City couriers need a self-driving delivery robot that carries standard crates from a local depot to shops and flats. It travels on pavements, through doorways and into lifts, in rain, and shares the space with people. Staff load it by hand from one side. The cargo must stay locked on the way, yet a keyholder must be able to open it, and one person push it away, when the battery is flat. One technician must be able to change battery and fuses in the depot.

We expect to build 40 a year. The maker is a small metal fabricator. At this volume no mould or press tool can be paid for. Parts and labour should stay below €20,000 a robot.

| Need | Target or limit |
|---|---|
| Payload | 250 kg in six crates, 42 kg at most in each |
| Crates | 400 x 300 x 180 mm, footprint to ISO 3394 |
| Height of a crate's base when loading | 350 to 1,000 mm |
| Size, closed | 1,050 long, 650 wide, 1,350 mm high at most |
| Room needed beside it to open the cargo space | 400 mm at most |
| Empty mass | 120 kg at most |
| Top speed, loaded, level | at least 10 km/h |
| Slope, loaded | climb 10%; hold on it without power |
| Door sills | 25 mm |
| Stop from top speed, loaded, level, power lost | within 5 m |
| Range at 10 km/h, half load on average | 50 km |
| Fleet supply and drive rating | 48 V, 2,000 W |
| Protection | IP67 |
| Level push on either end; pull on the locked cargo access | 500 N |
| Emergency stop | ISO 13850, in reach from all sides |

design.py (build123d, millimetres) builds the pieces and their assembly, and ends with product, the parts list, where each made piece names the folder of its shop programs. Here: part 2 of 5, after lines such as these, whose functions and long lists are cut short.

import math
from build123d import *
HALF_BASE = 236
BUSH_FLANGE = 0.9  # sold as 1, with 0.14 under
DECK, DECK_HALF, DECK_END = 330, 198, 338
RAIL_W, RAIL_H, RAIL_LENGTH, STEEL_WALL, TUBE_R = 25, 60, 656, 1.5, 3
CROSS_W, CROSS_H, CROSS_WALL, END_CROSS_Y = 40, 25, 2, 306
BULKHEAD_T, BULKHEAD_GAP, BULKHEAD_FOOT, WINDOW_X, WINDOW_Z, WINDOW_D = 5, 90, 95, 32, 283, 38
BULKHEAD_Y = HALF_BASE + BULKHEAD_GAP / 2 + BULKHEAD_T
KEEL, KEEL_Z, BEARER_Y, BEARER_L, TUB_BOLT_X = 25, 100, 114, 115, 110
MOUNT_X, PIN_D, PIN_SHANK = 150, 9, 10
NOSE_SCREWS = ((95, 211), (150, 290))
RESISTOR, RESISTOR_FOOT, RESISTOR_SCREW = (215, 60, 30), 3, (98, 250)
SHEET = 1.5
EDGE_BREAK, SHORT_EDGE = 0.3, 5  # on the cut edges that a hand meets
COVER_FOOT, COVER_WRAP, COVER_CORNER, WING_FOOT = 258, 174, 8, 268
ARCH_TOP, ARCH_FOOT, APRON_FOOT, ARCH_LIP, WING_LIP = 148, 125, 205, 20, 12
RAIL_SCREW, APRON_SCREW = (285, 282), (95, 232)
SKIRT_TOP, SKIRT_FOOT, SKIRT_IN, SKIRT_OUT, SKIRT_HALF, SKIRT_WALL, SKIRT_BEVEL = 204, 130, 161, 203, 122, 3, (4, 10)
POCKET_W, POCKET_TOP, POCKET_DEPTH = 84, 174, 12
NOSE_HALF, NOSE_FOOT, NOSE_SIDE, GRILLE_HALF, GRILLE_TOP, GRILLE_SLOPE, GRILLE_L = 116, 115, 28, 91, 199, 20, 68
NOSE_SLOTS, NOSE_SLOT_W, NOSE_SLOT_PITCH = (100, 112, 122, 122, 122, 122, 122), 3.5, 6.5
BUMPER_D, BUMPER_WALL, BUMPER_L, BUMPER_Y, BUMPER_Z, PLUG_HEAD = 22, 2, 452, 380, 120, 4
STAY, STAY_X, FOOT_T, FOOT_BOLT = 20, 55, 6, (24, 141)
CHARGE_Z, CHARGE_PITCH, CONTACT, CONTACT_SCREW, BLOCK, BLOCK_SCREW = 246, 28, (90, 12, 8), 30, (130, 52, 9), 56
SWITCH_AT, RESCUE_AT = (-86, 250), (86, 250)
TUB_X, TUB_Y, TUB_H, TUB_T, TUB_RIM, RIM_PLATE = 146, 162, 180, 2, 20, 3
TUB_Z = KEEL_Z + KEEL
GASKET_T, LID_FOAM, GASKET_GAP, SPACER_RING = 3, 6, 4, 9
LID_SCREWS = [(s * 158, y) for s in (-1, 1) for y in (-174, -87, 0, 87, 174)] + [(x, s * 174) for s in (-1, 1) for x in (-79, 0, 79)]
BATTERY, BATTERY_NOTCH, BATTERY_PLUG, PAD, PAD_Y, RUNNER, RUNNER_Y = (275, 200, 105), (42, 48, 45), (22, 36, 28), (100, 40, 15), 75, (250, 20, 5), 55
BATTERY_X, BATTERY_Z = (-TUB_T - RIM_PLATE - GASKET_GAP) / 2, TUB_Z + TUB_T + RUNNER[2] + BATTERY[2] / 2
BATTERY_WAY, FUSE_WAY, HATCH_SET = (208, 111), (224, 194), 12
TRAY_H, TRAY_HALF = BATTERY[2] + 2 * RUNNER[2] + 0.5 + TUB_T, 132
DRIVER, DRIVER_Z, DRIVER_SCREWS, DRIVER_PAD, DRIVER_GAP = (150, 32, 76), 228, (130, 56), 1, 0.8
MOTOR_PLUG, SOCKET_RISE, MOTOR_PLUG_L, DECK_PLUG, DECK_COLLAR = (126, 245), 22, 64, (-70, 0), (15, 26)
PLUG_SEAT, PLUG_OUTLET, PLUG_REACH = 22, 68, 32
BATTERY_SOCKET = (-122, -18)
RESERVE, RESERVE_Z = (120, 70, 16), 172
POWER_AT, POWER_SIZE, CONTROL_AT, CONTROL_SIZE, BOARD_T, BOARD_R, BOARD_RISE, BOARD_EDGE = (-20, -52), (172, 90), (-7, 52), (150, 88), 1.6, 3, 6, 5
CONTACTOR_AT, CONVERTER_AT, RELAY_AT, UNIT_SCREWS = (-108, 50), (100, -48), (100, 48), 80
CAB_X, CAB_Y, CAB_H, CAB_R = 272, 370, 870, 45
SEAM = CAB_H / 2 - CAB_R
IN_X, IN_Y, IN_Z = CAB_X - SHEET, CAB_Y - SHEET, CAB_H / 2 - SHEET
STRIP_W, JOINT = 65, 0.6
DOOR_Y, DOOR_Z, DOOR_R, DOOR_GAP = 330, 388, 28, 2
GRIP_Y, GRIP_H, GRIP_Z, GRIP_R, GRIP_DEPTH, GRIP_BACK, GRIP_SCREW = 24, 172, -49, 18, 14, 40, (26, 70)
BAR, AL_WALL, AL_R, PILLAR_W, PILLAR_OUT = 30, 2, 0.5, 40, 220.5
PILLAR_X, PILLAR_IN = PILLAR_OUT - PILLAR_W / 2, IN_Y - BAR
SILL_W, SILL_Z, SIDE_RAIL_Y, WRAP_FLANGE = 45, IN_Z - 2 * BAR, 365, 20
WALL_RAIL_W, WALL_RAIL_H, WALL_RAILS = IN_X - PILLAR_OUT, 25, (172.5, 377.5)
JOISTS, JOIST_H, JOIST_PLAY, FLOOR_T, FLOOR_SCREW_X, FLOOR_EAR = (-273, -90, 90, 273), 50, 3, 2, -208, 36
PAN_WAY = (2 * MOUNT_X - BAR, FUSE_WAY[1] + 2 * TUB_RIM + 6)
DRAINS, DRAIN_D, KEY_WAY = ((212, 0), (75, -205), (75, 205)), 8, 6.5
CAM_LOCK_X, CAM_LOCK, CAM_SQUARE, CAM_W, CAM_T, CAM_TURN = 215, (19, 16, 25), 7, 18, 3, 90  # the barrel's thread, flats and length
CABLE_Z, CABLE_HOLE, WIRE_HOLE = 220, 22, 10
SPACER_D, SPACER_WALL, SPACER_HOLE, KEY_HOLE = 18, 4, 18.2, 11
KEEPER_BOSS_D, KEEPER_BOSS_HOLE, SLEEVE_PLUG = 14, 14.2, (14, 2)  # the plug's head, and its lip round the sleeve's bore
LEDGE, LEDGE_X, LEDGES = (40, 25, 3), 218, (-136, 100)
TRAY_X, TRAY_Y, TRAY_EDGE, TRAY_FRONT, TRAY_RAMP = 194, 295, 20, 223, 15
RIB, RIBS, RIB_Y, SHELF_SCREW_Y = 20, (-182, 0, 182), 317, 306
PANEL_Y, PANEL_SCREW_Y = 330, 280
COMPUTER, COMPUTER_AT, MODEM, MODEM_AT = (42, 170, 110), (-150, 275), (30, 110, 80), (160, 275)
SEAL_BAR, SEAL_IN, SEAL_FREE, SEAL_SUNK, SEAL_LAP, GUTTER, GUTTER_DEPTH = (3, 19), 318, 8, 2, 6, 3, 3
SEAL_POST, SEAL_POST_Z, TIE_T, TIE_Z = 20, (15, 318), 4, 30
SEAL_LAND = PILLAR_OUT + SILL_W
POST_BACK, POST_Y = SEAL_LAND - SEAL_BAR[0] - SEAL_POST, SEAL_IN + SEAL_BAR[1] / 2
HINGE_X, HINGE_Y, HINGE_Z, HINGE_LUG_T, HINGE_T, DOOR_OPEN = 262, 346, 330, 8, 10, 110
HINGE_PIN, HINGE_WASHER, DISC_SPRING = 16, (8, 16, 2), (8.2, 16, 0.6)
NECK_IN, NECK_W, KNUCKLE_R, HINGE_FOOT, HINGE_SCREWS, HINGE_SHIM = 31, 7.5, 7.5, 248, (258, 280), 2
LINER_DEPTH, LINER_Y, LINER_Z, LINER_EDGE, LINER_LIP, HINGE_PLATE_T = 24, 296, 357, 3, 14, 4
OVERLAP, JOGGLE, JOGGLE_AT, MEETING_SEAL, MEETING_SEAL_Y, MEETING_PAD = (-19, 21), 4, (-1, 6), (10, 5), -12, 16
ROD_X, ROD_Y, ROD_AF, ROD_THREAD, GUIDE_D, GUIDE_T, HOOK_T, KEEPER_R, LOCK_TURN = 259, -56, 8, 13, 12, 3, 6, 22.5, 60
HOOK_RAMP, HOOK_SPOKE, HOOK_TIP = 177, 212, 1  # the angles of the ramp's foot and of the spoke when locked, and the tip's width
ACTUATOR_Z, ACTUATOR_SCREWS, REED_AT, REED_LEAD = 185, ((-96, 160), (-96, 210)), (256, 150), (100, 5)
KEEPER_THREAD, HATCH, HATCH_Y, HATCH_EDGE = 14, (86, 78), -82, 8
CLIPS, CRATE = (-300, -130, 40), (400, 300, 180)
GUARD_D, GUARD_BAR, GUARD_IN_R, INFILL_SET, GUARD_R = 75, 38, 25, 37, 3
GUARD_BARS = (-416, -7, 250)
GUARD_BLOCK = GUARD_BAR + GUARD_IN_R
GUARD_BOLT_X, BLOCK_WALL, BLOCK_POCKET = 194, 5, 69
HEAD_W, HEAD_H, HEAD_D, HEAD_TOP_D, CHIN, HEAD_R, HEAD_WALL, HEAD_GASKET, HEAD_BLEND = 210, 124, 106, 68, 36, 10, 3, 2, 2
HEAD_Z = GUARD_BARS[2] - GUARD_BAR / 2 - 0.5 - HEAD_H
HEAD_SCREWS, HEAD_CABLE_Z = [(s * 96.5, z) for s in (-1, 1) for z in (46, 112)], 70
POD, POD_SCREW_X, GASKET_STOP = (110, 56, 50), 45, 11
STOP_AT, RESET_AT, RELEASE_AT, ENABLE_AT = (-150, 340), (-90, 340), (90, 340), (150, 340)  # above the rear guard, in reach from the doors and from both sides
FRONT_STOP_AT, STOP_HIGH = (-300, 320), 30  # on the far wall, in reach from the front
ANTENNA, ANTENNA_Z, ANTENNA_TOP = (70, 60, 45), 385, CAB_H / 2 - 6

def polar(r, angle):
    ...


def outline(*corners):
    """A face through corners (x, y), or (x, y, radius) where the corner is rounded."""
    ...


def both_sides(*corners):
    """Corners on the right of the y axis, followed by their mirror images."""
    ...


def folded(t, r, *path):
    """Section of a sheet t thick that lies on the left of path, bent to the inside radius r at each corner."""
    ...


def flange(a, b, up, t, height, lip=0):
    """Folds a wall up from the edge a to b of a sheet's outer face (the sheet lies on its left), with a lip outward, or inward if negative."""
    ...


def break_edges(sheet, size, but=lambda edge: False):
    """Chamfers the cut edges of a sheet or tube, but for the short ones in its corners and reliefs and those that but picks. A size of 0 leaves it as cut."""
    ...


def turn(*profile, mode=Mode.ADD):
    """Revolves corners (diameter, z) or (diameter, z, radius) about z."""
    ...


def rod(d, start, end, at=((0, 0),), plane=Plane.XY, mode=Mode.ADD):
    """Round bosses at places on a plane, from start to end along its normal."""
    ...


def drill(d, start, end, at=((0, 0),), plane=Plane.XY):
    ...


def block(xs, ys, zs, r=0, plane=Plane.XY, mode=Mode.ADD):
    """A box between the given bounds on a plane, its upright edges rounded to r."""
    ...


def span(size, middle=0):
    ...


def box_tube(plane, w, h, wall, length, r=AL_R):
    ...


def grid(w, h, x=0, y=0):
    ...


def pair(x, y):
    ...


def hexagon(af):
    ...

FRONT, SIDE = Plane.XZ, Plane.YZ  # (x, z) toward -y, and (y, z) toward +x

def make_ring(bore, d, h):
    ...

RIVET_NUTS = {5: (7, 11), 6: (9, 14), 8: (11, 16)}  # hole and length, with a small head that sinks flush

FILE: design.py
def make_locating_pin():
    with BuildPart() as p:
        turn((0, -CROSS_H), (PIN_SHANK - 1, -CROSS_H), (PIN_SHANK, 0.5 - CROSS_H), (PIN_SHANK, 0), (PIN_D, 0), (PIN_D, 8), (PIN_D - 4, 14), (0, 14))
    return p.part


# Chassis covers and bumpers

def make_side_cover(broken=EDGE_BREAK):
    """Its inner face lies at x = 0; the ends wrap round to meet the noses, and the edges of the wheel arches are folded in."""
    wrap, flat, top, fold = COVER_WRAP - DECK_HALF, DECK_END - COVER_CORNER, DECK - 1, 2 * SHEET
    with BuildPart() as p:
        extrude(Pos(0, 0, WING_FOOT) * folded(SHEET, COVER_CORNER, (wrap, DECK_END), (0, DECK_END), (0, -DECK_END), (wrap, -DECK_END)), amount=top - WING_FOOT)
        extrude(SIDE * both_sides((flat - 1, WING_FOOT), (flat - 8, COVER_FOOT + fold), (ARCH_TOP - fold, COVER_FOOT + fold), (ARCH_FOOT - fold, APRON_FOOT)), amount=SHEET)
        for s in (-1, 1):
            wing = [Vector(SHEET, s * y, COVER_FOOT + fold) for y in (ARCH_TOP + 6, flat - 8)]
            head, foot = Vector(SHEET, s * (ARCH_TOP - fold), COVER_FOOT + fold), Vector(SHEET, s * (ARCH_FOOT - fold), APRON_FOOT)
            slant = [foot + (head - foot) * 0.05, foot + (head - foot) * 0.83]
            flange(*wing[::-s], (-1, 0, 0), SHEET, WING_LIP)
            flange(*slant[::-s], (-1, 0, 0), SHEET, ARCH_LIP)
        drill(5.5, 0, SHEET, pair(*RAIL_SCREW) + pair(*APRON_SCREW), SIDE)
        break_edges(p.part, broken, but=lambda edge: edge.length < WING_LIP and edge.center().X > -SHEET / 2)  # the reliefs between the lips
    return p.part


def skirt_body(inset):
    top, foot = SKIRT_TOP - inset, SKIRT_FOOT + inset
    levels = ((foot, 12, 20), (SKIRT_TOP - SKIRT_BEVEL[1], 0, 0), (top, SKIRT_BEVEL[0], 0))
    plans = [(z, SKIRT_OUT - lean - inset, SKIRT_HALF - short - inset) for z, lean, short in levels]
    return [Pos(0, 0, z) * outline((SKIRT_IN, -y), (x - 22, -y), (x, 16 - y), (x, y - 16), (x - 22, y), (SKIRT_IN, y)) for z, x, y in plans]


def make_skirt():
    """Shields the tub's side between the wheels; its two ears stand behind the side cover."""
    floor = SKIRT_OUT - POCKET_DEPTH - 6
    with BuildPart() as p:
        loft(skirt_body(0), ruled=True)
        loft(skirt_body(SKIRT_WALL), ruled=True, mode=Mode.SUBTRACT)
        block((floor - SKIRT_WALL, SKIRT_OUT), span(POCKET_W + 2 * SKIRT_WALL), (SKIRT_FOOT + 1, POCKET_TOP + SKIRT_WALL))
        loft(skirt_body(0), ruled=True, mode=Mode.INTERSECT)
        block((floor, SKIRT_OUT), span(POCKET_W), (SKIRT_FOOT - 1, POCKET_TOP), mode=Mode.SUBTRACT)
        for y, z in pair(*APRON_SCREW):
            block(span(16, y), (SKIRT_TOP - 1, z + 9), (DECK_HALF - 13, DECK_HALF), 0, SIDE)
        drill(6, DECK_HALF - 11, DECK_HALF, pair(*APRON_SCREW), SIDE)
    return p.part


def make_nose(broken=EDGE_BREAK):
    """Its inner face lies at y = 0. The slotted tongue leans back between the two legs."""
    edge, top, leg = NOSE_HALF - 2 * SHEET, DECK - 1, GRILLE_HALF + 2
    back, down = polar(GRILLE_L, GRILLE_SLOPE - 90)
    tongue = Plane((0, 0, GRILLE_TOP), x_dir=(1, 0, 0), z_dir=(0, down, -back))
    with BuildPart() as p:
        extrude(FRONT * both_sides((COVER_WRAP - 0.5, top), (COVER_WRAP - 0.5, WING_FOOT), (edge, WING_FOOT), (edge, NOSE_FOOT), (leg, NOSE_FOOT), (leg, GRILLE_TOP + 3)), amount=SHEET)
        extrude(SIDE * folded(SHEET, SHEET, (back, GRILLE_TOP + down), (0, GRILLE_TOP), (0, GRILLE_TOP + 4)), amount=GRILLE_HALF, both=True)
        for a, b in (((edge, WING_FOOT - 4), (edge, NOSE_FOOT)), ((-edge, NOSE_FOOT), (-edge, WING_FOOT - 4))):
            flange((a[0], -SHEET, a[1]), (b[0], -SHEET, b[1]), (0, 1, 0), SHEET, NOSE_SIDE)
        for k, length in enumerate(NOSE_SLOTS):
            block(span(length), span(NOSE_SLOT_W, -18 - k * NOSE_SLOT_PITCH), span(8), NOSE_SLOT_W / 2, tongue, Mode.SUBTRACT)
        drill(5.5, 0, SHEET, [q for s in NOSE_SCREWS for q in pair(*s)], FRONT)
        break_edges(p.part, broken)
    return p.part


CONTACT_SCREWS = grid(2 * CONTACT_SCREW, CHARGE_PITCH)


def make_rear_nose(broken=EDGE_BREAK):
    """The nose again, with holes for the charge block, the main switch and the rescue socket"""
    with BuildPart() as p:
        add(make_nose(broken))
        drill(14.5, 0, SHEET, [(x, CHARGE_Z + z) for x, z in CONTACT_SCREWS], FRONT)
        drill(4.5, 0, SHEET, pair(BLOCK_SCREW, CHARGE_Z), FRONT)
        drill(19.2, 0, SHEET, [SWITCH_AT, RESCUE_AT], FRONT)
    return p.part


def make_charge_block():
    """Its collars keep the contact screws clear of the nose"""
    with BuildPart() as p:
        block(span(BLOCK[0]), span(BLOCK[1]), (0, BLOCK[2]), 6)
        rod(14, -3, 0, CONTACT_SCREWS)
        for z in span(CHARGE_PITCH):
            block(span(CONTACT[0] + 0.6), span(CONTACT[1] + 0.6, z), (BLOCK[2] - 4, BLOCK[2]), CONTACT[1] / 2 + 0.3, mode=Mode.SUBTRACT)
        drill(4.5, -3, BLOCK[2], CONTACT_SCREWS)
        drill(5, 0, 7, pair(BLOCK_SCREW, 0))
    return p.part


def make_charge_contact():
    with BuildPart() as p:
        block(span(CONTACT[0]), span(CONTACT[1]), (0, CONTACT[2]), CONTACT[1] / 2)
        drill(4, 0, CONTACT[2], pair(CONTACT_SCREW, 0))
    return p.part


def make_bumper_tube():
    with BuildPart() as p:
        rod(BUMPER_D, *span(BUMPER_L), plane=SIDE)
        drill(BUMPER_D - 2 * BUMPER_WALL, *span(BUMPER_L), plane=SIDE)
    return p.part


STAY_L = BUMPER_Y - BULKHEAD_Y - FOOT_T


def make_bumper_stay():
    """Origin on the bumper's axis; the end is coped to the tube."""
    with BuildPart() as p:
        box_tube(FRONT.offset(-(STAY_L + 7) / 2), STAY, STAY, STEEL_WALL, STAY_L - 7, TUBE_R)
        drill(BUMPER_D, -STAY, STAY, plane=SIDE)
    return p.part


def make_bumper_foot():
    x, z = STAY_X + STAY / 2 + 5, BUMPER_Z - STAY / 2 - 5
    with BuildPart() as p:
        extrude(FRONT * both_sides((40, 154, 6), (x, 138, 6), (x, z, 4), (40, z, 2), (40, 128, 6)), amount=FOOT_T)
        drill(9, 0, FOOT_T, pair(*FOOT_BOLT), FRONT)
    return p.part


# Sealed tub, battery and drive electronics

TUB_BOLTS = grid(2 * TUB_BOLT_X, 2 * BEARER_Y)
DRIVER_HOLES = grid(*DRIVER_SCREWS)


def hatch_screws(way, counts):
    """Round an opening, evenly along each side."""
    xs, ys = ([(size / 2 + HATCH_SET) * (2 * k / (count - 1) - 1) for k in range(count)] for size, count in zip(way, counts))
    return [(x, y) for x in xs for y in ys if x in (xs[0], xs[-1]) or y in (ys[0], ys[-1])]


BATTERY_SCREWS, FUSE_SCREWS, VENT_AT = hatch_screws(BATTERY_WAY, (4, 3)), hatch_screws(FUSE_WAY, (4, 4)), (0, 40)


def make_tub():
    """Floor and near side in one angle; the ends, the far side and the rim are seam welded on, and the box is leak tested."""
    with BuildPart() as p:
        extrude(FRONT * folded(TUB_T, TUB_T, (-TUB_X, 0), (TUB_X, 0), (TUB_X, TUB_H - RIM_PLATE)), amount=TUB_Y - TUB_T, both=True)
        drill(6.6, 0, TUB_T, TUB_BOLTS)
    return p.part


def make_tub_end():
    """Its inner face lies at y = 0. The top hole takes a gland: the braking resistor's at the front, that of the charge contacts at the rear."""
    with BuildPart() as p:
        block(span(2 * TUB_X), (0, TUB_H - RIM_PLATE), (0, TUB_T), plane=FRONT)
        drill(4.5, 0, TUB_T, [(u, DRIVER_Z - TUB_Z + v) for u, v in DRIVER_HOLES], FRONT)
        drill(20.2, 0, TUB_T, [*pair(MOTOR_PLUG[0], MOTOR_PLUG[1] - TUB_Z), (-WINDOW_X, WINDOW_Z - TUB_Z)], FRONT)
    return p.part


def make_tub_side():
    """The far side, with the opening that the battery slides through; a tab carries the gasket's land on below the floor. Origin in the middle of the opening."""
    (w, h), floor = BATTERY_WAY, TUB_Z - BATTERY_Z
    with BuildPart() as p:
        extrude(both_sides((w / 2 + TUB_RIM, -h / 2 - TUB_RIM, 6), (w / 2 + TUB_RIM, floor, 2), (TUB_Y, floor), (TUB_Y, floor + TUB_H - RIM_PLATE)), amount=RIM_PLATE)
        block(span(w), span(h), (0, RIM_PLATE), 3, mode=Mode.SUBTRACT)
        drill(RIVET_NUTS[5][0], 0, RIM_PLATE, BATTERY_SCREWS)
    return p.part


def hatch_plate(way, t, hole, screws):
    block(span(way[0] + 2 * TUB_RIM), span(way[1] + 2 * TUB_RIM), (0, t), 6)
    drill(hole, 0, t, screws)


def make_hatch_gasket(way, screws):
    """Closed-cell sponge, squeezed by a third."""
    with BuildPart() as p:
        hatch_plate(way, LID_FOAM, SPACER_RING + 0.5, screws)
        block(span(way[0]), span(way[1]), (0, LID_FOAM), 3, mode=Mode.SUBTRACT)
    return p.part


def make_battery_door_gasket():
    return make_hatch_gasket(BATTERY_WAY, BATTERY_SCREWS)


def make_fuse_cover_gasket():
    return make_hatch_gasket(FUSE_WAY, FUSE_SCREWS)


def make_battery_door():
    """Behind the far side cover. Its pads press the battery against those on the near side, and it carries the tub's vent."""
    with BuildPart() as p:
        hatch_plate(BATTERY_WAY, TUB_T, 5.5, BATTERY_SCREWS)
        drill(20.2, 0, TUB_T, [VENT_AT])
    return p.part


def make_fuse_cover():
    """Lifts out through the cargo floor, and lays open fuses, contactor, relay and both boards."""
    with BuildPart() as p:
        hatch_plate(FUSE_WAY, TUB_T, 5.5, FUSE_SCREWS)
        drill(25.2, 0, TUB_T, [DECK_PLUG])
    return p.part


def make_tub_rim():
    """An unbroken land for the gasket."""
    with BuildPart() as p:
        block(span(2 * (TUB_X + TUB_RIM)), span(2 * (TUB_Y + TUB_RIM)), (0, RIM_PLATE), 3)
        block(span(2 * (TUB_X - TUB_T)), span(2 * (TUB_Y - TUB_T)), (0, RIM_PLATE), 1, mode=Mode.SUBTRACT)
        drill(6.4, 0, RIM_PLATE, LID_SCREWS)
    return p.part


def make_lid_gasket():
    """Closed-cell sponge, squeezed by a third."""
    with BuildPart() as p:
        block(span(2 * (TUB_X + TUB_RIM)), span(2 * (TUB_Y + TUB_RIM)), (0, LID_FOAM), 3)
        block(span(2 * TUB_X), span(2 * TUB_Y), (0, LID_FOAM), 3, mode=Mode.SUBTRACT)
        drill(SPACER_RING + 0.5, 0, LID_FOAM, LID_SCREWS)
    return p.part


def make_tub_lid():
    with BuildPart() as p:
        block(span(2 * (TUB_X + TUB_RIM)), span(2 * (TUB_Y + TUB_RIM)), (0, TUB_T), 3)
        block(span(FUSE_WAY[0]), span(FUSE_WAY[1]), (0, TUB_T), 3, mode=Mode.SUBTRACT)
        drill(5.5, 0, TUB_T, LID_SCREWS)
        drill(RIVET_NUTS[5][0], 0, TUB_T, FUSE_SCREWS)
    return p.part


def make_deck_collar():
    """Keeps the road's spray out of the pan's opening."""
    w, h = DECK_COLLAR
    with BuildPart() as p:
        block(span(PAN_WAY[0] + 2 * w), span(PAN_WAY[1] + 2 * w), (0, h), 3)
        block(span(PAN_WAY[0]), span(PAN_WAY[1]), (0, h), mode=Mode.SUBTRACT)
    return p.part


def make_battery_pad():
    """Squeezed by a quarter when the battery door is shut."""
    with BuildPart() as p:
        block(span(PAD[0]), span(PAD[1]), (0, PAD[2]), 3)
    return p.part


def make_battery_runner():
    with BuildPart() as p:
        block(span(RUNNER[0]), span(RUNNER[1]), (0, RUNNER[2]))
    return p.part


PLUG_FLOOR, PLUG_NOSE, PLUG_POLES = BATTERY[2] / 2 - BATTERY_NOTCH[2], (14, 28, 8), {"plus": (0, 1), "minus": (-2, -9)}


def make_battery():
    """Origin in its middle. The end toward the door has a finger grip, and a notch in whose floor lies the shrouded socket."""
    (w, depth, h), (x, y) = BATTERY, BATTERY_SOCKET
    with BuildPart() as p:
        block(span(w), span(depth), span(h), 6)
        block((-w / 2, BATTERY_NOTCH[0] - w / 2), span(BATTERY_NOTCH[1], y), (PLUG_FLOOR, h / 2), mode=Mode.SUBTRACT)
        block(span(PLUG_NOSE[0], x - BATTERY_X), span(PLUG_NOSE[1], y), (PLUG_FLOOR - PLUG_NOSE[2], PLUG_FLOOR), 3, mode=Mode.SUBTRACT)
        block(span(90), span(24, -h / 4), (-w / 2, 20 - w / 2), 10, SIDE, Mode.SUBTRACT)
    return p.part


def make_battery_plug():
    """Drawn up through the deck's notch, it parts the battery from everything and frees its way out. Its latch is left out"""
    with BuildPart() as p:
        block(span(BATTERY_PLUG[0]), span(BATTERY_PLUG[1]), (0, BATTERY_PLUG[2]), 4)
        block(span(PLUG_NOSE[0] + 0.04), span(PLUG_NOSE[1] + 0.04), (-PLUG_NOSE[2], 0), 3)
        drill(6.2, -PLUG_NOSE[2], BATTERY_PLUG[2], PLUG_POLES.values())
    return p.part


def make_reserve_battery():
    """Releases the brakes when the main battery is flat. Its back, at z = 0, is taped to the deck's rear wall"""
    with BuildPart() as p:
        block(span(RESERVE[0]), span(RESERVE[1]), (0, RESERVE[2]), 4)
    return p.part


def board_holes(size, at=(0, 0)):
    w, h = size[0] - 2 * BOARD_EDGE, size[1] - 2 * BOARD_EDGE
    return grid(w, h, *at) + [(at[0], y) for y in span(h, at[1])]


STANDOFFS = board_holes(POWER_SIZE, POWER_AT) + board_holes(CONTROL_SIZE, CONTROL_AT)
UNIT_HOLES = [(x, y + dy) for x, y in (CONTACTOR_AT, CONVERTER_AT, RELAY_AT) for dy in span(UNIT_SCREWS)]


def make_electronics_deck():
    """A saddle that guides the battery and carries the boards."""
    y, foot = BATTERY[1] / 2 + 0.5, BEARER_Y + 10
    with BuildPart() as p:
        extrude(SIDE * folded(TUB_T, TUB_T, (-foot, 0), (-y, 0), (-y, TRAY_H - TUB_T), (y, TRAY_H - TUB_T), (y, 0), (foot, 0)), amount=TRAY_HALF, both=True)
        top = dict(start=TRAY_H - TUB_T, end=TRAY_H)
        block((-TUB_X, BATTERY_SOCKET[0] + BATTERY_PLUG[0] / 2 + 2), span(BATTERY_PLUG[1] + 4, BATTERY_SOCKET[1]), (TRAY_H - TUB_T, TRAY_H), 4, mode=Mode.SUBTRACT)
        drill(4.2, at=STANDOFFS, **top)
        drill(5.4, at=UNIT_HOLES, **top)
        drill(6.6, 0, TUB_T, TUB_BOLTS)
    return p.part


def make_board(size):
    with BuildPart() as p:
        block(span(size[0]), span(size[1]), (0, BOARD_T), BOARD_R)
        drill(3.2, 0, BOARD_T, board_holes(size))
    return p.part


def make_power_board():
    return make_board(POWER_SIZE)


def make_controller_board():
    return make_board(CONTROL_SIZE)


def make_footed_unit(w, length, h, r):
    """Contactor, converter or relay: a case on a foot with two screw holes."""
    with BuildPart() as p:
        block(span(w), span(length), (0, h), r)
        block(span(16), span(UNIT_SCREWS + 10), (0, 2), 3)
        drill(4.5, 0, 2, [(0, y) for y in span(UNIT_SCREWS)])
    return p.part


def make_driver():
    """Its cold plate lies at z = 0; the motors' sockets stand on its sides."""
    w, depth, h = DRIVER
    with BuildPart() as p:
        block(span(w), span(h), (0, depth), 4)
        block(span(w + 12), span(30, MOTOR_PLUG[1] - DRIVER_Z), (depth - 16, depth - 2))
        drill(4, 0, 10, DRIVER_HOLES)
    return p.part


def make_driver_pad():
    """Passes the driver's heat to the tub's wall and seals its screw holes; washers in its holes set the squeeze."""
    with BuildPart() as p:
        block(span(DRIVER[0]), span(DRIVER[2]), (0, DRIVER_PAD), 4)
        drill(SPACER_RING + 0.5, 0, DRIVER_PAD, DRIVER_HOLES)
    return p.part


def make_motor_socket():
    """An angled M23 socket; its outlet points along +x."""
    # Sold with an O-ring in its flange that seals on the tub's wall; the ring is left out
    with BuildPart() as p:
        turn((0, -10), (20, -10), (20, 0), (28, 0), (28, 3), (26, 3), (26, SOCKET_RISE + 13, 8), (0, SOCKET_RISE + 13))
        rod(22, 0, PLUG_SEAT, [(0, SOCKET_RISE)], SIDE)
        rod(23, PLUG_SEAT, PLUG_SEAT + 10, [(0, SOCKET_RISE)], SIDE)
    return p.part


def make_motor_plug():
    """Coupling ring, sleeve and cable clamp. Origin on the socket's bend."""
    end = PLUG_SEAT + MOTOR_PLUG_L
    with BuildPart() as p:
        turn((23, PLUG_SEAT), (28, PLUG_SEAT), (28, PLUG_SEAT + 22), (26, PLUG_SEAT + 24), (26, end - 14), (21, end - 12), (21, end, 4), (0, end), (0, PLUG_SEAT + 10), (23, PLUG_SEAT + 10))
    return p.part


def make_braking_resistor():
    """Stands off the bulkhead on two feet, in the draught behind the front grille."""
    w, h, depth = RESISTOR
    with BuildPart() as p:
        block(span(w - 36), span(h), (RESISTOR_FOOT, depth), 2)
        for x in span(w - 24):
            block(span(24, x), span(h / 2), (0, RESISTOR_FOOT), 3)
        drill(5.5, 0, RESISTOR_FOOT, pair(RESISTOR_SCREW[0], 0))
    return p.part


def make_deck_socket():
    """Stands on the fuse cover, up through the pan's opening."""
    with BuildPart() as p:
        turn((0, -10), (25, -10), (25, 0), (34, 0), (34, 3), (22, 3), (22, PLUG_SEAT), (23, PLUG_SEAT), (23, PLUG_SEAT + 10), (0, PLUG_SEAT + 10))
    return p.part


def make_deck_plug():
    """Pushed on and screwed down by hand once the cabinet stands; the leads leave along -x. Origin on the socket's."""
    with BuildPart() as p:
        turn((23, PLUG_SEAT), (28, PLUG_SEAT), (28, PLUG_SEAT + 22), (24, PLUG_SEAT + 24), (24, PLUG_OUTLET + 12, 8), (0, PLUG_OUTLET + 12), (0, PLUG_SEAT + 10), (23, PLUG_SEAT + 10))
        rod(20, -PLUG_REACH, 0, [(0, PLUG_OUTLET)], SIDE)
    return p.part


def make_rescue_socket():
    with BuildPart() as p:
        turn((0, -24), (17, -24), (17, -10), (19, -10), (19, 0), (24, 0), (24, 2), (22, 2), (22, 12, 2), (0, 12))
    return p.part


def make_panel_switch(thread, knob, high, depth):
    with BuildPart() as p:
        turn((0, -depth), (thread - 2, -depth), (thread - 2, -10), (thread, -10), (thread, 0), (thread + 4, 0), (thread + 4, 2), (thread - 4, 3), (thread - 4, high - 2 - high / 3),
             (knob, high - 1 - high / 3), (knob, high, high / 4), (0, high))
    return p.part


def make_key_switch():
    with BuildPart() as p:
        add(make_panel_switch(19, 16, 9, 24))
        block(span(1.5), span(8), (3, 9), mode=Mode.SUBTRACT)
    return p.part


# Cabinet skeleton

MOUNTS = [(x, s * y) for x in span(2 * MOUNT_X) for s in (-1, 1) for y in (HALF_BASE, END_CROSS_Y)]
PINS = [(0, y) for y in span(2 * END_CROSS_Y)]
GUARD_BOLTS = [q for z in GUARD_BARS for q in pair(GUARD_BOLT_X, z)]
KEEPER_AT = (ROD_X - KEEPER_R, ROD_Y)
SILL_X = PILLAR_OUT + SILL_W / 2


def make_pillar():
    with BuildPart() as p:
        box_tube(Plane.XY, PILLAR_W, BAR, AL_WALL, 2 * IN_Z)
        drill(SPACER_HOLE, -BAR, BAR, [(GUARD_BOLT_X - PILLAR_X, z) for z in GUARD_BARS], FRONT)
        drill(CABLE_HOLE, -PILLAR_W, PILLAR_W, [(0, CABLE_Z)], SIDE)
    return p.part


def make_bar(plane, length):
    with BuildPart() as p:
        box_tube(plane, BAR, BAR, AL_WALL, length)
    return p.part


def make_end_rail():
    return make_bar(SIDE, 2 * (PILLAR_OUT - PILLAR_W))


def make_roof_rail():
    return make_bar(FRONT, 2 * PILLAR_IN)


def make_joist():
    with BuildPart() as p:
        box_tube(SIDE, BAR, JOIST_H, AL_WALL, 2 * PILLAR_OUT)
        drill(RIVET_NUTS[5][0], 0, JOIST_H, [(FLOOR_SCREW_X, 0)])
    return p.part


def make_floor_bearer():
    with BuildPart() as p:
        box_tube(FRONT, BAR, BAR, AL_WALL, 2 * PILLAR_IN)
        drill(SPACER_HOLE, -BAR, BAR, [(0, y) for x, y in MOUNTS if x > 0])
    return p.part


SHORT_BEARER = PAN_WAY[1] / 2 + BAR, PILLAR_IN


def make_short_bearer():
    """Carries the sleeve of a locating pin, from an end rail to the pan's opening. Origin in the middle of the pan."""
    start, end = SHORT_BEARER
    with BuildPart() as p:
        box_tube(FRONT.offset(-(start + end) / 2), BAR, BAR, AL_WALL, end - start)
        drill(SPACER_HOLE, -BAR, BAR, [(0, END_CROSS_Y)])
    return p.part


def make_cross_bearer():
    """With the floor bearers, two of these frame the pan's opening and keep water from it."""
    return make_bar(SIDE, PAN_WAY[0])


def make_crush_sleeve():
    """Welded through a pillar or bearer to take a screw's pull or a locating pin; the seams only keep it in place, and are dressed flush.
    Its thick wall bears the screw in the welded state: the mount screws are tightened to 24 N m, the guard screws to 15."""
    return make_ring(SPACER_D - 2 * SPACER_WALL, SPACER_D, BAR)


def make_keeper_boss():
    """Welded through sill or header, so that both walls take a pull on the door."""
    with BuildPart() as p:
        rod(KEEPER_BOSS_D, -BAR, 0)
        drill(6, -KEEPER_THREAD, 0)
    return p.part


def door_rail():
    box_tube(FRONT, SILL_W, BAR, AL_WALL, 2 * SIDE_RAIL_Y)
    drill(KEEPER_BOSS_HOLE, -BAR, BAR, [(KEEPER_AT[0] - SILL_X, ROD_Y)])

def make_sill():
    """Once the release lock's cam is turned aside, a long hexagon key goes up through the wrap and this hole into the lower hook's screw, and opens the doors without power."""
    with BuildPart() as p:
        door_rail()
        drill(KEY_WAY, -BAR, BAR, [(ROD_X - SILL_X, ROD_Y)])
    return p.part


def make_header():
    with BuildPart() as p:
        door_rail()
        drill(10, -BAR, 0, [(REED_AT[0] - SILL_X, y) for y in span(2 * REED_AT[1])])
        drill(WIRE_HOLE, -SILL_W, 0, pair(*REED_LEAD), SIDE)
    return p.part


def make_wall_rail():
    with BuildPart() as p:
        box_tube(FRONT, WALL_RAIL_W, WALL_RAIL_H, AL_WALL, 2 * SIDE_RAIL_Y)
        drill(CABLE_HOLE, -WALL_RAIL_H, WALL_RAIL_H)
        drill(RIVET_NUTS[5][0], 0, WALL_RAIL_W, pair(PANEL_SCREW_Y, 0), SIDE)
    return p.part


def make_seal_bar():
    with BuildPart() as p:
        block((-SEAL_BAR[0], 0), span(SEAL_BAR[1]), span(2 * SILL_Z))
    return p.part


def make_seal_post():
    """Stitched to the back of a seal bar, above or below the way of the lock's lead; it also takes the knocks of the crates."""
    with BuildPart() as p:
        box_tube(Plane.XY, SEAL_POST, SEAL_POST, SHEET, SEAL_POST_Z[1] - SEAL_POST_Z[0])
    return p.part


def make_post_tie():
    """Ties a seal post to its pillar. Origin in the middle of the post's back."""
    pillar, near = PILLAR_OUT - POST_BACK, PILLAR_IN - POST_Y + 1
    with BuildPart() as p:
        extrude(outline((0, 1 - SEAL_POST / 2), (0, SEAL_POST / 2 - 1), (pillar, near + BAR - 4), (pillar, near)), amount=TIE_T / 2, both=True)
    return p.part


def make_ledge():
    """Origin on the angle's outer corner."""
    w, h, t = LEDGE
    with BuildPart() as p:
        extrude(SIDE * outline((0, 0), (-w, 0), (-w, -t), (-t, -t), (-t, -h), (0, -h)), amount=LEDGE_X, both=True)
        drill(6.4, -t, 0, [(x, SHELF_SCREW_Y - PILLAR_IN) for x in RIBS])
    return p.part


def make_hinge_lug():
    """Origin on the hinge's axis; it joins the pillar to the seal bar."""
    pillar, bar = PILLAR_OUT - HINGE_X, SEAL_IN + SEAL_BAR[1] - HINGE_Y
    with BuildPart() as p:
        extrude(outline((pillar, PILLAR_IN - HINGE_Y), (pillar + 12, PILLAR_IN - HINGE_Y, 6), (pillar + 22, bar, 6), (SEAL_LAND - HINGE_X, bar), (7.5, -4, 6), (7.5, 8, 7), (pillar, 19)),
                amount=HINGE_LUG_T / 2, both=True)
        drill(6, -HINGE_LUG_T, HINGE_LUG_T)
    return p.part


# Cabinet skins. The flat ones have their outlines broken on the router, the folded ones with a hand brush

def make_roof(broken=EDGE_BREAK):
    with BuildPart() as p:
        extrude(FRONT * folded(SHEET, CAB_R - SHEET, (CAB_X, SEAM - 0.5), (CAB_X, CAB_H / 2), (-CAB_X, CAB_H / 2), (-CAB_X, SEAM - 10)), amount=IN_Y, both=True)
        break_edges(p.part, broken)
    return p.part


def make_body_wrap(broken=EDGE_BREAK):
    """Far wall and pan in one sheet; the wall's ends are folded in and bonded to the edge strips, and the reliefs are filled with the adhesive.
    Each bay of the pan has a drain, the opening lies over the fuse cover, and the lock's key has a hole under the sill"""
    top, foot, fold = SEAM - 10 - JOINT, 4 - SEAM, IN_Y - 2 * SHEET
    with BuildPart() as p:
        extrude(FRONT * folded(SHEET, CAB_R - SHEET, (-CAB_X, top), (-CAB_X, -CAB_H / 2), (CAB_X, -CAB_H / 2), (CAB_X, 0.5 - SEAM)), amount=IN_Y, both=True)
        wall = dict(plane=SIDE.offset(-CAB_X), mode=Mode.SUBTRACT)
        for s in (-1, 1):
            block(span(4 * SHEET, s * IN_Y), (foot - 1, top), (0, SHEET), **wall)
            block(span(6 * SHEET, s * IN_Y), (foot - 2, foot), (0, SHEET), 0.9, **wall)
            flange(*[(-CAB_X, s * fold, z) for z in (foot, top)[::s]], (1, 0, 0), SHEET, WRAP_FLANGE)
        drill(22.3, 0, SHEET, [FRONT_STOP_AT], wall["plane"])
        pan = dict(start=-CAB_H / 2, end=-IN_Z)
        drill(11, at=MOUNTS + PINS, **pan)
        drill(DRAIN_D, at=[q for drain in DRAINS for q in pair(*drain)], **pan)
        block(span(PAN_WAY[0]), span(PAN_WAY[1]), (-CAB_H / 2, -IN_Z), 3, mode=Mode.SUBTRACT)
        extrude(Pos(CAM_LOCK_X, ROD_Y, -IN_Z) * cam_lock_section(0.2), amount=SHEET, dir=(0, 0, -1), mode=Mode.SUBTRACT)
        break_edges(p.part, broken)
        drill(DRAIN_D, -CAB_H / 2, -SEAM, [(ROD_X, ROD_Y)])
    return p.part


def make_end_panel():
    with BuildPart() as p:
        block(span(2 * (CAB_X - STRIP_W - JOINT)), span(CAB_H), (0, SHEET), plane=FRONT)
        drill(11.5, 0, SHEET, GUARD_BOLTS, FRONT)
    return p.part


def make_front_panel():
    with BuildPart() as p:
        add(make_end_panel())
        drill(5.5, 0, SHEET, [(x, HEAD_Z + z) for x, z in HEAD_SCREWS], FRONT)
        drill(CABLE_HOLE, 0, SHEET, [(0, HEAD_Z + HEAD_CABLE_Z)], FRONT)
    return p.part


POD_Z = HEAD_Z + HEAD_H - POD[2] / 2
REAR_SWITCHES = [RESET_AT, RELEASE_AT, ENABLE_AT]


def make_rear_panel():
    with BuildPart() as p:
        add(make_end_panel())
        drill(5.5, 0, SHEET, pair(POD_SCREW_X, POD_Z), FRONT)
        drill(CABLE_HOLE, 0, SHEET, [(0, POD_Z)], FRONT)
        drill(22.3, 0, SHEET, [STOP_AT], FRONT)
        drill(19.2, 0, SHEET, REAR_SWITCHES, FRONT)
        drill(16.2, 0, SHEET, [(0, ANTENNA_Z)], FRONT)
    return p.part


def make_edge_strip():
    with BuildPart() as p:
        extrude(FRONT * outline((-STRIP_W, -CAB_H / 2), (0, -CAB_H / 2, CAB_R), (0, CAB_H / 2, CAB_R), (-STRIP_W, CAB_H / 2)), amount=SHEET / 2, both=True)
    return p.part


def make_door_jamb(broken=EDGE_BREAK):
    """Its outer face lies at x = 0; the horns follow the doors' corners."""
    edge, fold, top = DOOR_Y + DOOR_GAP, IN_Y - 2 * SHEET, SEAM - 0.5 - JOINT
    with BuildPart() as p:
        block((edge - 18, fold), (-top, top), (-SHEET, 0), plane=SIDE)
        block((0, edge), span(2 * (DOOR_Z + DOOR_GAP)), (-SHEET, 0), DOOR_R + DOOR_GAP, SIDE, Mode.SUBTRACT)
        flange((0, fold, top), (0, fold, -top), (-1, 0, 0), SHEET, 12)
        break_edges(p.part, broken)
    return p.part


def crate_tray(t, back):
    """Holds two crates between a back stop, side guides and a low ramp, over which they are drawn out. Its top lies at z = 0."""
    x, y, rise = TRAY_X - t, TRAY_Y - t, (TRAY_FRONT - TRAY_X) * math.tan(math.radians(TRAY_RAMP))
    extrude(FRONT * folded(t, t, (TRAY_FRONT, -TRAY_EDGE), (TRAY_FRONT, rise), (TRAY_X, 0), (-x, 0)), amount=y, both=True)
    for a, b in (((-x, back), (-x, -back)), ((x - 3, y), (3 - x, y)), ((3 - x, -y), (x - 3, -y))):
        flange((*a, -t), (*b, -t), (0, 0, 1), t, TRAY_EDGE + t)


FLOOR_SCREWS = [(FLOOR_SCREW_X, y) for y in (JOISTS[0], JOISTS[-1])]


def make_floor():
    """Comes out by two screws with the two inner joists bonded under it, and so opens the way to the fuse cover, the deck plug and the mount screws"""
    with BuildPart() as p:
        crate_tray(FLOOR_T, JOISTS[-1] - FLOOR_EAR / 2 - 4)
        for x, y in FLOOR_SCREWS:
            block((x - 10, 10 - TRAY_X), span(FLOOR_EAR, y), (-FLOOR_T, 0), 4)
        drill(5.5, -FLOOR_T, 0, FLOOR_SCREWS)
    return p.part


SHELF_SCREWS = [(x, y) for x in RIBS for y in span(2 * SHELF_SCREW_Y)]


def make_shelf():
    """The front rib lies under the foot of the ramp, so a full crate on its crest bends the sheet with only 110 MPa"""
    with BuildPart() as p:
        crate_tray(SHEET, TRAY_Y - 3 * SHEET)
    return p.part


def make_shelf_rib():
    with BuildPart() as p:
        box_tube(FRONT, RIB, RIB, SHEET, 2 * RIB_Y)
        screws = [(0, y) for y in span(2 * SHELF_SCREW_Y)]
        drill(5.5, -RIB, 0, screws)
        drill(KEY_HOLE, 0, RIB, screws)
    return p.part


PANEL_SCREWS = [q for z in WALL_RAILS for q in pair(PANEL_SCREW_Y, z)]
COMPUTER_SCREWS, MODEM_SCREWS = grid(COMPUTER[1] - 30, COMPUTER[2] - 30), pair(MODEM[1] / 2 - 15, 0)


def make_service_panel():
    """Carries and cools the computer and the modem"""
    with BuildPart() as p:
        block(span(2 * PANEL_Y), (WALL_RAILS[0] - WALL_RAIL_H / 2, WALL_RAILS[1] + WALL_RAIL_H / 2), (0, AL_WALL), 4, SIDE)
        drill(5.5, 0, AL_WALL, PANEL_SCREWS, SIDE)
        for (y, z), holes in ((COMPUTER_AT, COMPUTER_SCREWS), (MODEM_AT, MODEM_SCREWS)):
            drill(4.5, 0, AL_WALL, [(y + u, z + v) for u, v in holes], SIDE)
    return p.part


def make_finned_unit(size, holes):
    """Computer or modem, its base at z = 0."""
    depth, w, h = size
    with BuildPart() as p:
        block(span(w), span(h), (0, depth), 4)
        with Locations((0, 0, depth)), GridLocations(10, 0, int(w / 10) - 1, 1):
            Box(6, h, 12, mode=Mode.SUBTRACT)
        drill(4, 0, 10, holes)
    return p.part


def make_harness_clip():
    """Its adhesive foot lies at x = 0"""
    reach = WALL_RAIL_W / 2
    with BuildPart() as p:
        block(span(25), span(25), (0, 2), 3, SIDE)
        block((2, reach), span(4), span(8))
        rod(20, *span(8), [(reach, 0)])
        drill(16, *span(8), [(reach, 0)])
    return p.part


def make_crate():
    """A stacking crate with the 400 x 300 footprint of ISO 3394"""
    x, y, h = CRATE
    with BuildPart() as p:
        block(span(x - 16), span(y - 16), (0, h), 10)
        block(span(x), span(y), (h - 14, h), 14)
        block(span(x - 20), span(y - 20), (2, h), 8, mode=Mode.SUBTRACT)
        block(span(110), span(32, h - 44), span(x), 14, SIDE, Mode.SUBTRACT)
    return p.part


# Doors and lock. Door pieces have the skin's inner face at x = 0

def make_door_skin():
    """Origin in the middle of the sheet, so that one blank serves both leaves."""
    edge = DOOR_GAP / 2
    with BuildPart() as p:
        extrude(SIDE * outline((edge, -DOOR_Z), (DOOR_Y, -DOOR_Z, DOOR_R), (DOOR_Y, DOOR_Z, DOOR_R), (edge, DOOR_Z)), amount=SHEET / 2, both=True)
        block(span(2 * GRIP_Y), span(GRIP_H, GRIP_Z), span(SHEET), GRIP_R, SIDE, Mode.SUBTRACT)
    return p.part


HINGE_HOLES = [(y, z) for z in span(2 * HINGE_Z) for y in HINGE_SCREWS]
GRIP_SCREWS = [(GRIP_SCREW[0], z) for z in span(2 * GRIP_SCREW[1])]


def make_rear_door_liner():
    """A tray that stiffens the leaf, bonded to the skin by a lip on each of its four walls"""
    back, a, b, z = -LINER_DEPTH, LINER_EDGE + 2 * SHEET, LINER_Y - 2 * SHEET, LINER_Z - 2 * SHEET
    corners = [(back, b, -z), (back, b, z), (back, a, z), (back, a, -z)]
    with BuildPart() as p:
        block((a, b), (-z, z), (back, back + SHEET), plane=SIDE)
        for k in range(4):
            flange(corners[k], corners[(k + 1) % 4], (1, 0, 0), SHEET, LINER_DEPTH, -LINER_LIP if k == 2 else LINER_LIP)
        block((-GRIP_DEPTH - 0.5, 1), (0, a + LINER_LIP), span(GRIP_H + 9, GRIP_Z), mode=Mode.SUBTRACT)
        drill(4.5, back, back + SHEET, HINGE_HOLES, SIDE)
        drill(3.4, back, back + SHEET, [(y, GRIP_Z + z) for y, z in GRIP_SCREWS], SIDE)
    return p.part


LOCK_LEAD = (-LINER_DEPTH / 2, 0)
HATCH_SCREWS = grid(HATCH[0] + 2 * HATCH_EDGE, HATCH[1] + 2 * HATCH_EDGE, HATCH_Y, ACTUATOR_Z)


def make_front_door_liner():
    """The rear leaf's tray mirrored, with the holes of the lock"""
    with BuildPart() as p:
        add(mirror(make_rear_door_liner(), Plane.XZ, mode=Mode.PRIVATE))
        drill(GUIDE_D + 0.5, -LINER_Z, LINER_Z, [(ROD_X - IN_X, ROD_Y)])
        block(span(HATCH[0], HATCH_Y), span(HATCH[1], ACTUATOR_Z), (-LINER_DEPTH, SHEET - LINER_DEPTH), 3, SIDE, Mode.SUBTRACT)
        drill(5.4, -LINER_DEPTH, SHEET - LINER_DEPTH, HATCH_SCREWS, SIDE)
        drill(WIRE_HOLE, LINER_Y - SHEET, LINER_Y, [LOCK_LEAD], FRONT)
    return p.part


def make_lock_hatch():
    """Carries the actuator, which comes out with it once the rod is drawn up"""
    with BuildPart() as p:
        block(span(HATCH[0] + 4 * HATCH_EDGE, HATCH_Y), span(HATCH[1] + 4 * HATCH_EDGE, ACTUATOR_Z), (-AL_WALL, 0), HATCH_EDGE, SIDE)
        drill(4.5, -AL_WALL, 0, [*HATCH_SCREWS, *ACTUATOR_SCREWS], SIDE)
    return p.part


def make_hinge_plate():
    """Bonded in the tray and tapped for a hinge's screws, whose heads lie open on the cargo side"""
    pitch = HINGE_SCREWS[1] - HINGE_SCREWS[0]
    with BuildPart() as p:
        block(span(pitch + 20), span(20), (0, HINGE_PLATE_T), 3)
        drill(4, 0, HINGE_PLATE_T, pair(pitch / 2, 0))
    return p.part


def make_hinge_shim():
    """Swapped for one from 1 to 3 thick, it sets the leaf onto its seal"""
    pitch = HINGE_SCREWS[1] - HINGE_SCREWS[0]
    with BuildPart() as p:
        block(span(pitch + 16), span(HINGE_T + 2), (0, HINGE_SHIM), 2)
        drill(5, 0, HINGE_SHIM, pair(pitch / 2, 0))
    return p.part


def make_grip():
    """Half of the black recess, with a finger pocket behind the skin."""
    edge, cut = DOOR_GAP / 2, dict(plane=SIDE, mode=Mode.SUBTRACT)
    with BuildPart() as p:
        block(span(2 * GRIP_BACK), span(GRIP_H + 8), (-GRIP_DEPTH, 0), GRIP_R, SIDE)
        block(span(2 * GRIP_Y - 0.5), span(GRIP_H - 0.5), (0, SHEET), GRIP_R - 0.25, SIDE)
        block(span(2 * GRIP_Y - 5), span(GRIP_H - 5), (2 - GRIP_DEPTH, SHEET), GRIP_R - 2.5, **cut)
        block(span(2 * GRIP_BACK - 5), span(GRIP_H - 56), (2 - GRIP_DEPTH, -2), 6, **cut)
        block((-GRIP_BACK, edge), span(2 * GRIP_H), span(2 * LINER_DEPTH), **cut)
        rod(8, SHEET - LINER_DEPTH, -GRIP_DEPTH, GRIP_SCREWS, SIDE)
        drill(2.3, -LINER_DEPTH, -12, GRIP_SCREWS, SIDE)
    return p.part


def make_overlap_strip():
    """On the rear leaf; it steps back to carry the seal that the front leaf shuts on"""
    with BuildPart() as p:
        extrude(folded(AL_WALL, AL_WALL, (-JOGGLE, OVERLAP[0]), (-JOGGLE, JOGGLE_AT[0]), (0, JOGGLE_AT[1]), (0, OVERLAP[1])), amount=SILL_Z - 1.5, both=True)
    return p.part


def make_meeting_seal():
    """A hollow D that the front leaf presses in by a fifth; it is drawn solid"""
    w, h = MEETING_SEAL
    with BuildPart() as p:
        extrude(outline((0, -w / 2), (h, -w / 2, h - 1), (h, w / 2, h - 1), (0, w / 2)), amount=LINER_Z, both=True)
    return p.part


def make_meeting_pad():
    """Closes the joint of the leaves above and below their trays"""
    edge, far = 2 * LINER_EDGE - 0.5, MEETING_SEAL_Y - MEETING_SEAL[0] / 2
    with BuildPart() as p:
        extrude(outline((-JOGGLE, far), (0, far), (0, -edge), (LINER_DEPTH, -edge), (LINER_DEPTH, edge), (0, edge), (-JOGGLE, JOGGLE_AT[0] - 0.5)), amount=MEETING_PAD / 2, both=True)
    return p.part


def make_door_seal():
    """The inner bulb meets the leaves, the outer one roof, jambs and wrap; the gutter between them lies behind the gap and runs out at the bottom.
    The shut doors squeeze it from 8 to 5, with about 60 N a metre; it is drawn free and solid, reaching into land and skin"""
    y, z, top = DOOR_Y + DOOR_GAP, DOOR_Z + DOOR_GAP, (SEAL_FREE - GUTTER_DEPTH, SEAL_FREE)
    with BuildPart() as p:
        block(span(2 * (SEAL_IN + SEAL_BAR[1])), span(2 * (z + SEAL_LAP)), (0, SEAL_FREE), DOOR_R, SIDE)
        block(span(2 * y), span(2 * z), top, DOOR_R + DOOR_GAP, SIDE, Mode.SUBTRACT)
        block(span(2 * (y - GUTTER)), span(2 * (z - GUTTER)), top, DOOR_R + DOOR_GAP - GUTTER, SIDE)
        block(span(2 * SEAL_IN + 1), span(2 * SILL_Z + 1), (0, SEAL_FREE), 14, SIDE, Mode.SUBTRACT)
    return p.part


STOP_FLANK = math.degrees(math.atan2(SEAL_IN - HINGE_Y, SEAL_LAND - SEAL_BAR[0] - HINGE_X)) - DOOR_OPEN
HINGE_SEAT = IN_X - LINER_DEPTH - HINGE_SHIM


def make_hinge_arm():
    """A swan neck round the seal bar, whose edge stops the straight flank with the door wide open"""
    foot, neck = HINGE_SEAT - HINGE_X, NECK_IN + NECK_W
    with BuildPart() as p:
        with BuildSketch():
            Circle(neck)
            Circle(NECK_IN, mode=Mode.SUBTRACT)
            with Locations(Rot(0, 0, STOP_FLANK)):
                Rectangle(neck, NECK_W, align=(Align.MIN, Align.MAX))
            add(Rot(0, 0, STOP_FLANK) * outline((-2 * neck, -NECK_W), (2 * neck, -NECK_W), (2 * neck, -2 * neck), (-2 * neck, -2 * neck)), mode=Mode.SUBTRACT)
            Circle(neck, mode=Mode.INTERSECT)
            add(outline((foot, -neck), (neck, -neck), (neck, neck), (0, neck), (0, -NECK_IN / 2), (foot, -NECK_IN / 2)), mode=Mode.SUBTRACT)
            add(outline((foot, -NECK_IN), (foot - NECK_W, -NECK_IN + 4), (foot - NECK_W, HINGE_FOOT - HINGE_Y, 3), (foot, HINGE_FOOT - HINGE_Y)))
            Circle(KNUCKLE_R)
            Circle(5, mode=Mode.SUBTRACT)
        extrude(amount=HINGE_T / 2, both=True)
        drill(5, foot - NECK_W, foot, [(y - HINGE_Y, 0) for y in HINGE_SCREWS], SIDE)
    return p.part


HINGE_FACE = HINGE_T / 2 + BUSH_FLANGE


def make_hinge_spring():
    """Three disc springs in series, 3.15 high when free. They press the bushes with 390 N, so a leaf stays where it is left, to about 1.6 N m"""
    bore, d, t = DISC_SPRING
    cone = (HINGE_PIN - 2 * HINGE_FACE - HINGE_WASHER[2]) / 3 - t
    with BuildPart() as p:
        turn((d, 0), (d, t), (bore + 1, cone + t), (d, 2 * cone + t), (d, 2 * cone + 3 * t), (bore + 1, 3 * (cone + t)), (bore, 3 * (cone + t)), (bore, 3 * cone + 2 * t),
             (d - 1, 2 * (cone + t)), (bore, cone + 2 * t), (bore, cone), (d - 1, 0))
    return p.part


ROD_END = LINER_Z + GUIDE_T + HOOK_T


def make_lock_rod():
    with BuildPart() as p:
        extrude(hexagon(ROD_AF), amount=ROD_END, both=True)
        drill(5, ROD_END - ROD_THREAD, ROD_END)
        drill(5, -ROD_END, ROD_THREAD - ROD_END)
    return p.part


def make_rod_guide():
    with BuildPart() as p:
        turn((0, GUIDE_T), (GUIDE_D + 5, GUIDE_T), (GUIDE_D + 5, 0.6), (GUIDE_D, 0.6), (GUIDE_D, -4.5), (GUIDE_D - 1, -5), (0, -5))
        extrude(hexagon(ROD_AF + 0.3), amount=6, both=True, mode=Mode.SUBTRACT)
    return p.part


def make_lock_hook():
    """The finger is concentric with the rod, so a pull on the door gives no torque; its tip is a tangent ramp, which draws in a leaf that the seal holds ajar"""
    inner, outer = KEEPER_R + 4.1, KEEPER_R + 12
    tip, heel = HOOK_RAMP - math.degrees(math.acos(inner / (outer - HOOK_TIP))), HOOK_SPOKE + 10
    with BuildPart() as p:
        with BuildSketch():
            Circle(outer)
            Circle(inner, mode=Mode.SUBTRACT)
            add(outline((0, 0), polar(inner, HOOK_RAMP), polar(outer - HOOK_TIP, tip), polar(60, tip), polar(60, HOOK_RAMP), polar(60, heel)), mode=Mode.INTERSECT)
            add(outline(polar(7, HOOK_SPOKE - 70), polar(inner + 2, HOOK_SPOKE - 10), polar(inner + 2, heel), polar(7, HOOK_SPOKE + 70)))
            Circle(9)
            add(hexagon(ROD_AF + 0.3), mode=Mode.SUBTRACT)
        extrude(amount=HOOK_T / 2, both=True)
    return p.part


ACTUATOR_BACK = IN_X - LINER_DEPTH - ROD_X


def make_actuator_case():
    """Origin on the rod's axis; motor and worm lie beside it."""
    with BuildPart() as p:
        block((-64, 13), span(70), (ACTUATOR_BACK, 10), 4, SIDE)
        drill(16.1, -15, 15)
        drill(ROD_AF + 2, -35, 35)
        drill(4, ACTUATOR_BACK, ACTUATOR_BACK + 9, [(y - ROD_Y, z - ACTUATOR_Z) for y, z in ACTUATOR_SCREWS], SIDE)
    return p.part


def make_actuator_hub():
    with BuildPart() as p:
        rod(16, -14.9, 14.9)
        extrude(hexagon(ROD_AF + 0.05), amount=15, both=True, mode=Mode.SUBTRACT)
    return p.part


def cam_lock_section(play=0):
    thread, flats, _ = CAM_LOCK
    return (Face(Wire.make_circle((thread + play) / 2)) & Face.make_rect(flats + play, 2 * thread)).face()


def make_release_lock():
    """The barrel of a cam lock, its head under the pan; its flats keep it from being wrenched round"""
    with BuildPart() as p:
        turn((0, -4), (20, -4), (23, -1), (23, 0), (0, 0))
        extrude(cam_lock_section(), amount=CAM_LOCK[2], dir=(0, 0, 1))
        drill(12.1, -1, CAM_LOCK[2])
        drill(14.1, -4, -1)
    return p.part


CAM_AT = CAM_LOCK[2] + 2


def make_release_core():
    with BuildPart() as p:
        turn((0, -4), (14, -4), (14, -1.1), (12, -1.1), (12, CAM_AT), (0, CAM_AT))
        block(span(CAM_SQUARE), span(CAM_SQUARE), (CAM_AT, CAM_AT + CAM_T - 0.2))
        block(span(1.5), span(8), (-4, 10), mode=Mode.SUBTRACT)
        drill(4, CAM_AT - 6, CAM_AT + CAM_T)
    return p.part


def make_release_cam():
    """Locked, it lies close under the sill and covers the key's way; its own key turns it aside"""
    with BuildPart() as p:
        block((-CAM_W / 2, ROD_X - CAM_LOCK_X + KEY_WAY - 1), span(CAM_W), (CAM_AT, CAM_AT + CAM_T), CAM_W / 3)
        block(span(CAM_SQUARE + 0.1), span(CAM_SQUARE + 0.1), (CAM_AT, CAM_AT + CAM_T), mode=Mode.SUBTRACT)
    return p.part


def make_door_contact():
    with BuildPart() as p:
        turn((0, -6), (13, -6), (13, 0), (9.9, 0), (9.9, 14), (0, 14))
    return p.part


def make_disc(d, h):
    with BuildPart() as p:
        rod(d, 0, h)
    return p.part


# Guard frames. The side of the corners and tees against the cabinet lies at z = 0

def round_long_edges(p, *ends):
    """Rounds the edges of both faces like the corners of the bars, but for those on the planes where the bars butt."""
    for level in (0, -1):
        edges = p.faces().sort_by(Axis.Z)[level].edges()
        fillet([e for e in edges if all(abs(end.to_local_coords(e.center()).Z) > 0.01 for end in ends)], GUARD_R)


def make_guard_corner():
    """Origin on the centre of the inside radius; pocketed from behind."""
    with BuildPart() as p:
        extrude(corner_outline(), amount=GUARD_D)
        round_long_edges(p, SIDE, FRONT)
        extrude(corner_pocket(), amount=BLOCK_POCKET, mode=Mode.SUBTRACT)
    return p.part


def corner_outline():
    a, b = GUARD_IN_R, GUARD_BLOCK
    return outline((b, 0), (b, b, CAB_R), (0, b), (0, a), (a, a, a), (a, 0))


def tee_outline():
    x, y, r = GUARD_BAR / 2, GUARD_BAR / 2 + GUARD_IN_R, GUARD_IN_R
    return outline((x, -y), (x, y), (-x, y), (-x, x, r), (-y, x), (-y, -x), (-x, -x, r), (-x, -y))


def corner_pocket():
    a, b, w = GUARD_IN_R + BLOCK_WALL, GUARD_BLOCK - BLOCK_WALL, BLOCK_WALL
    return outline((b, w, 9), (b, b, CAB_R - w), (w, b, 9), (w, a, 9), (a, a, 16), (a, w, 9))
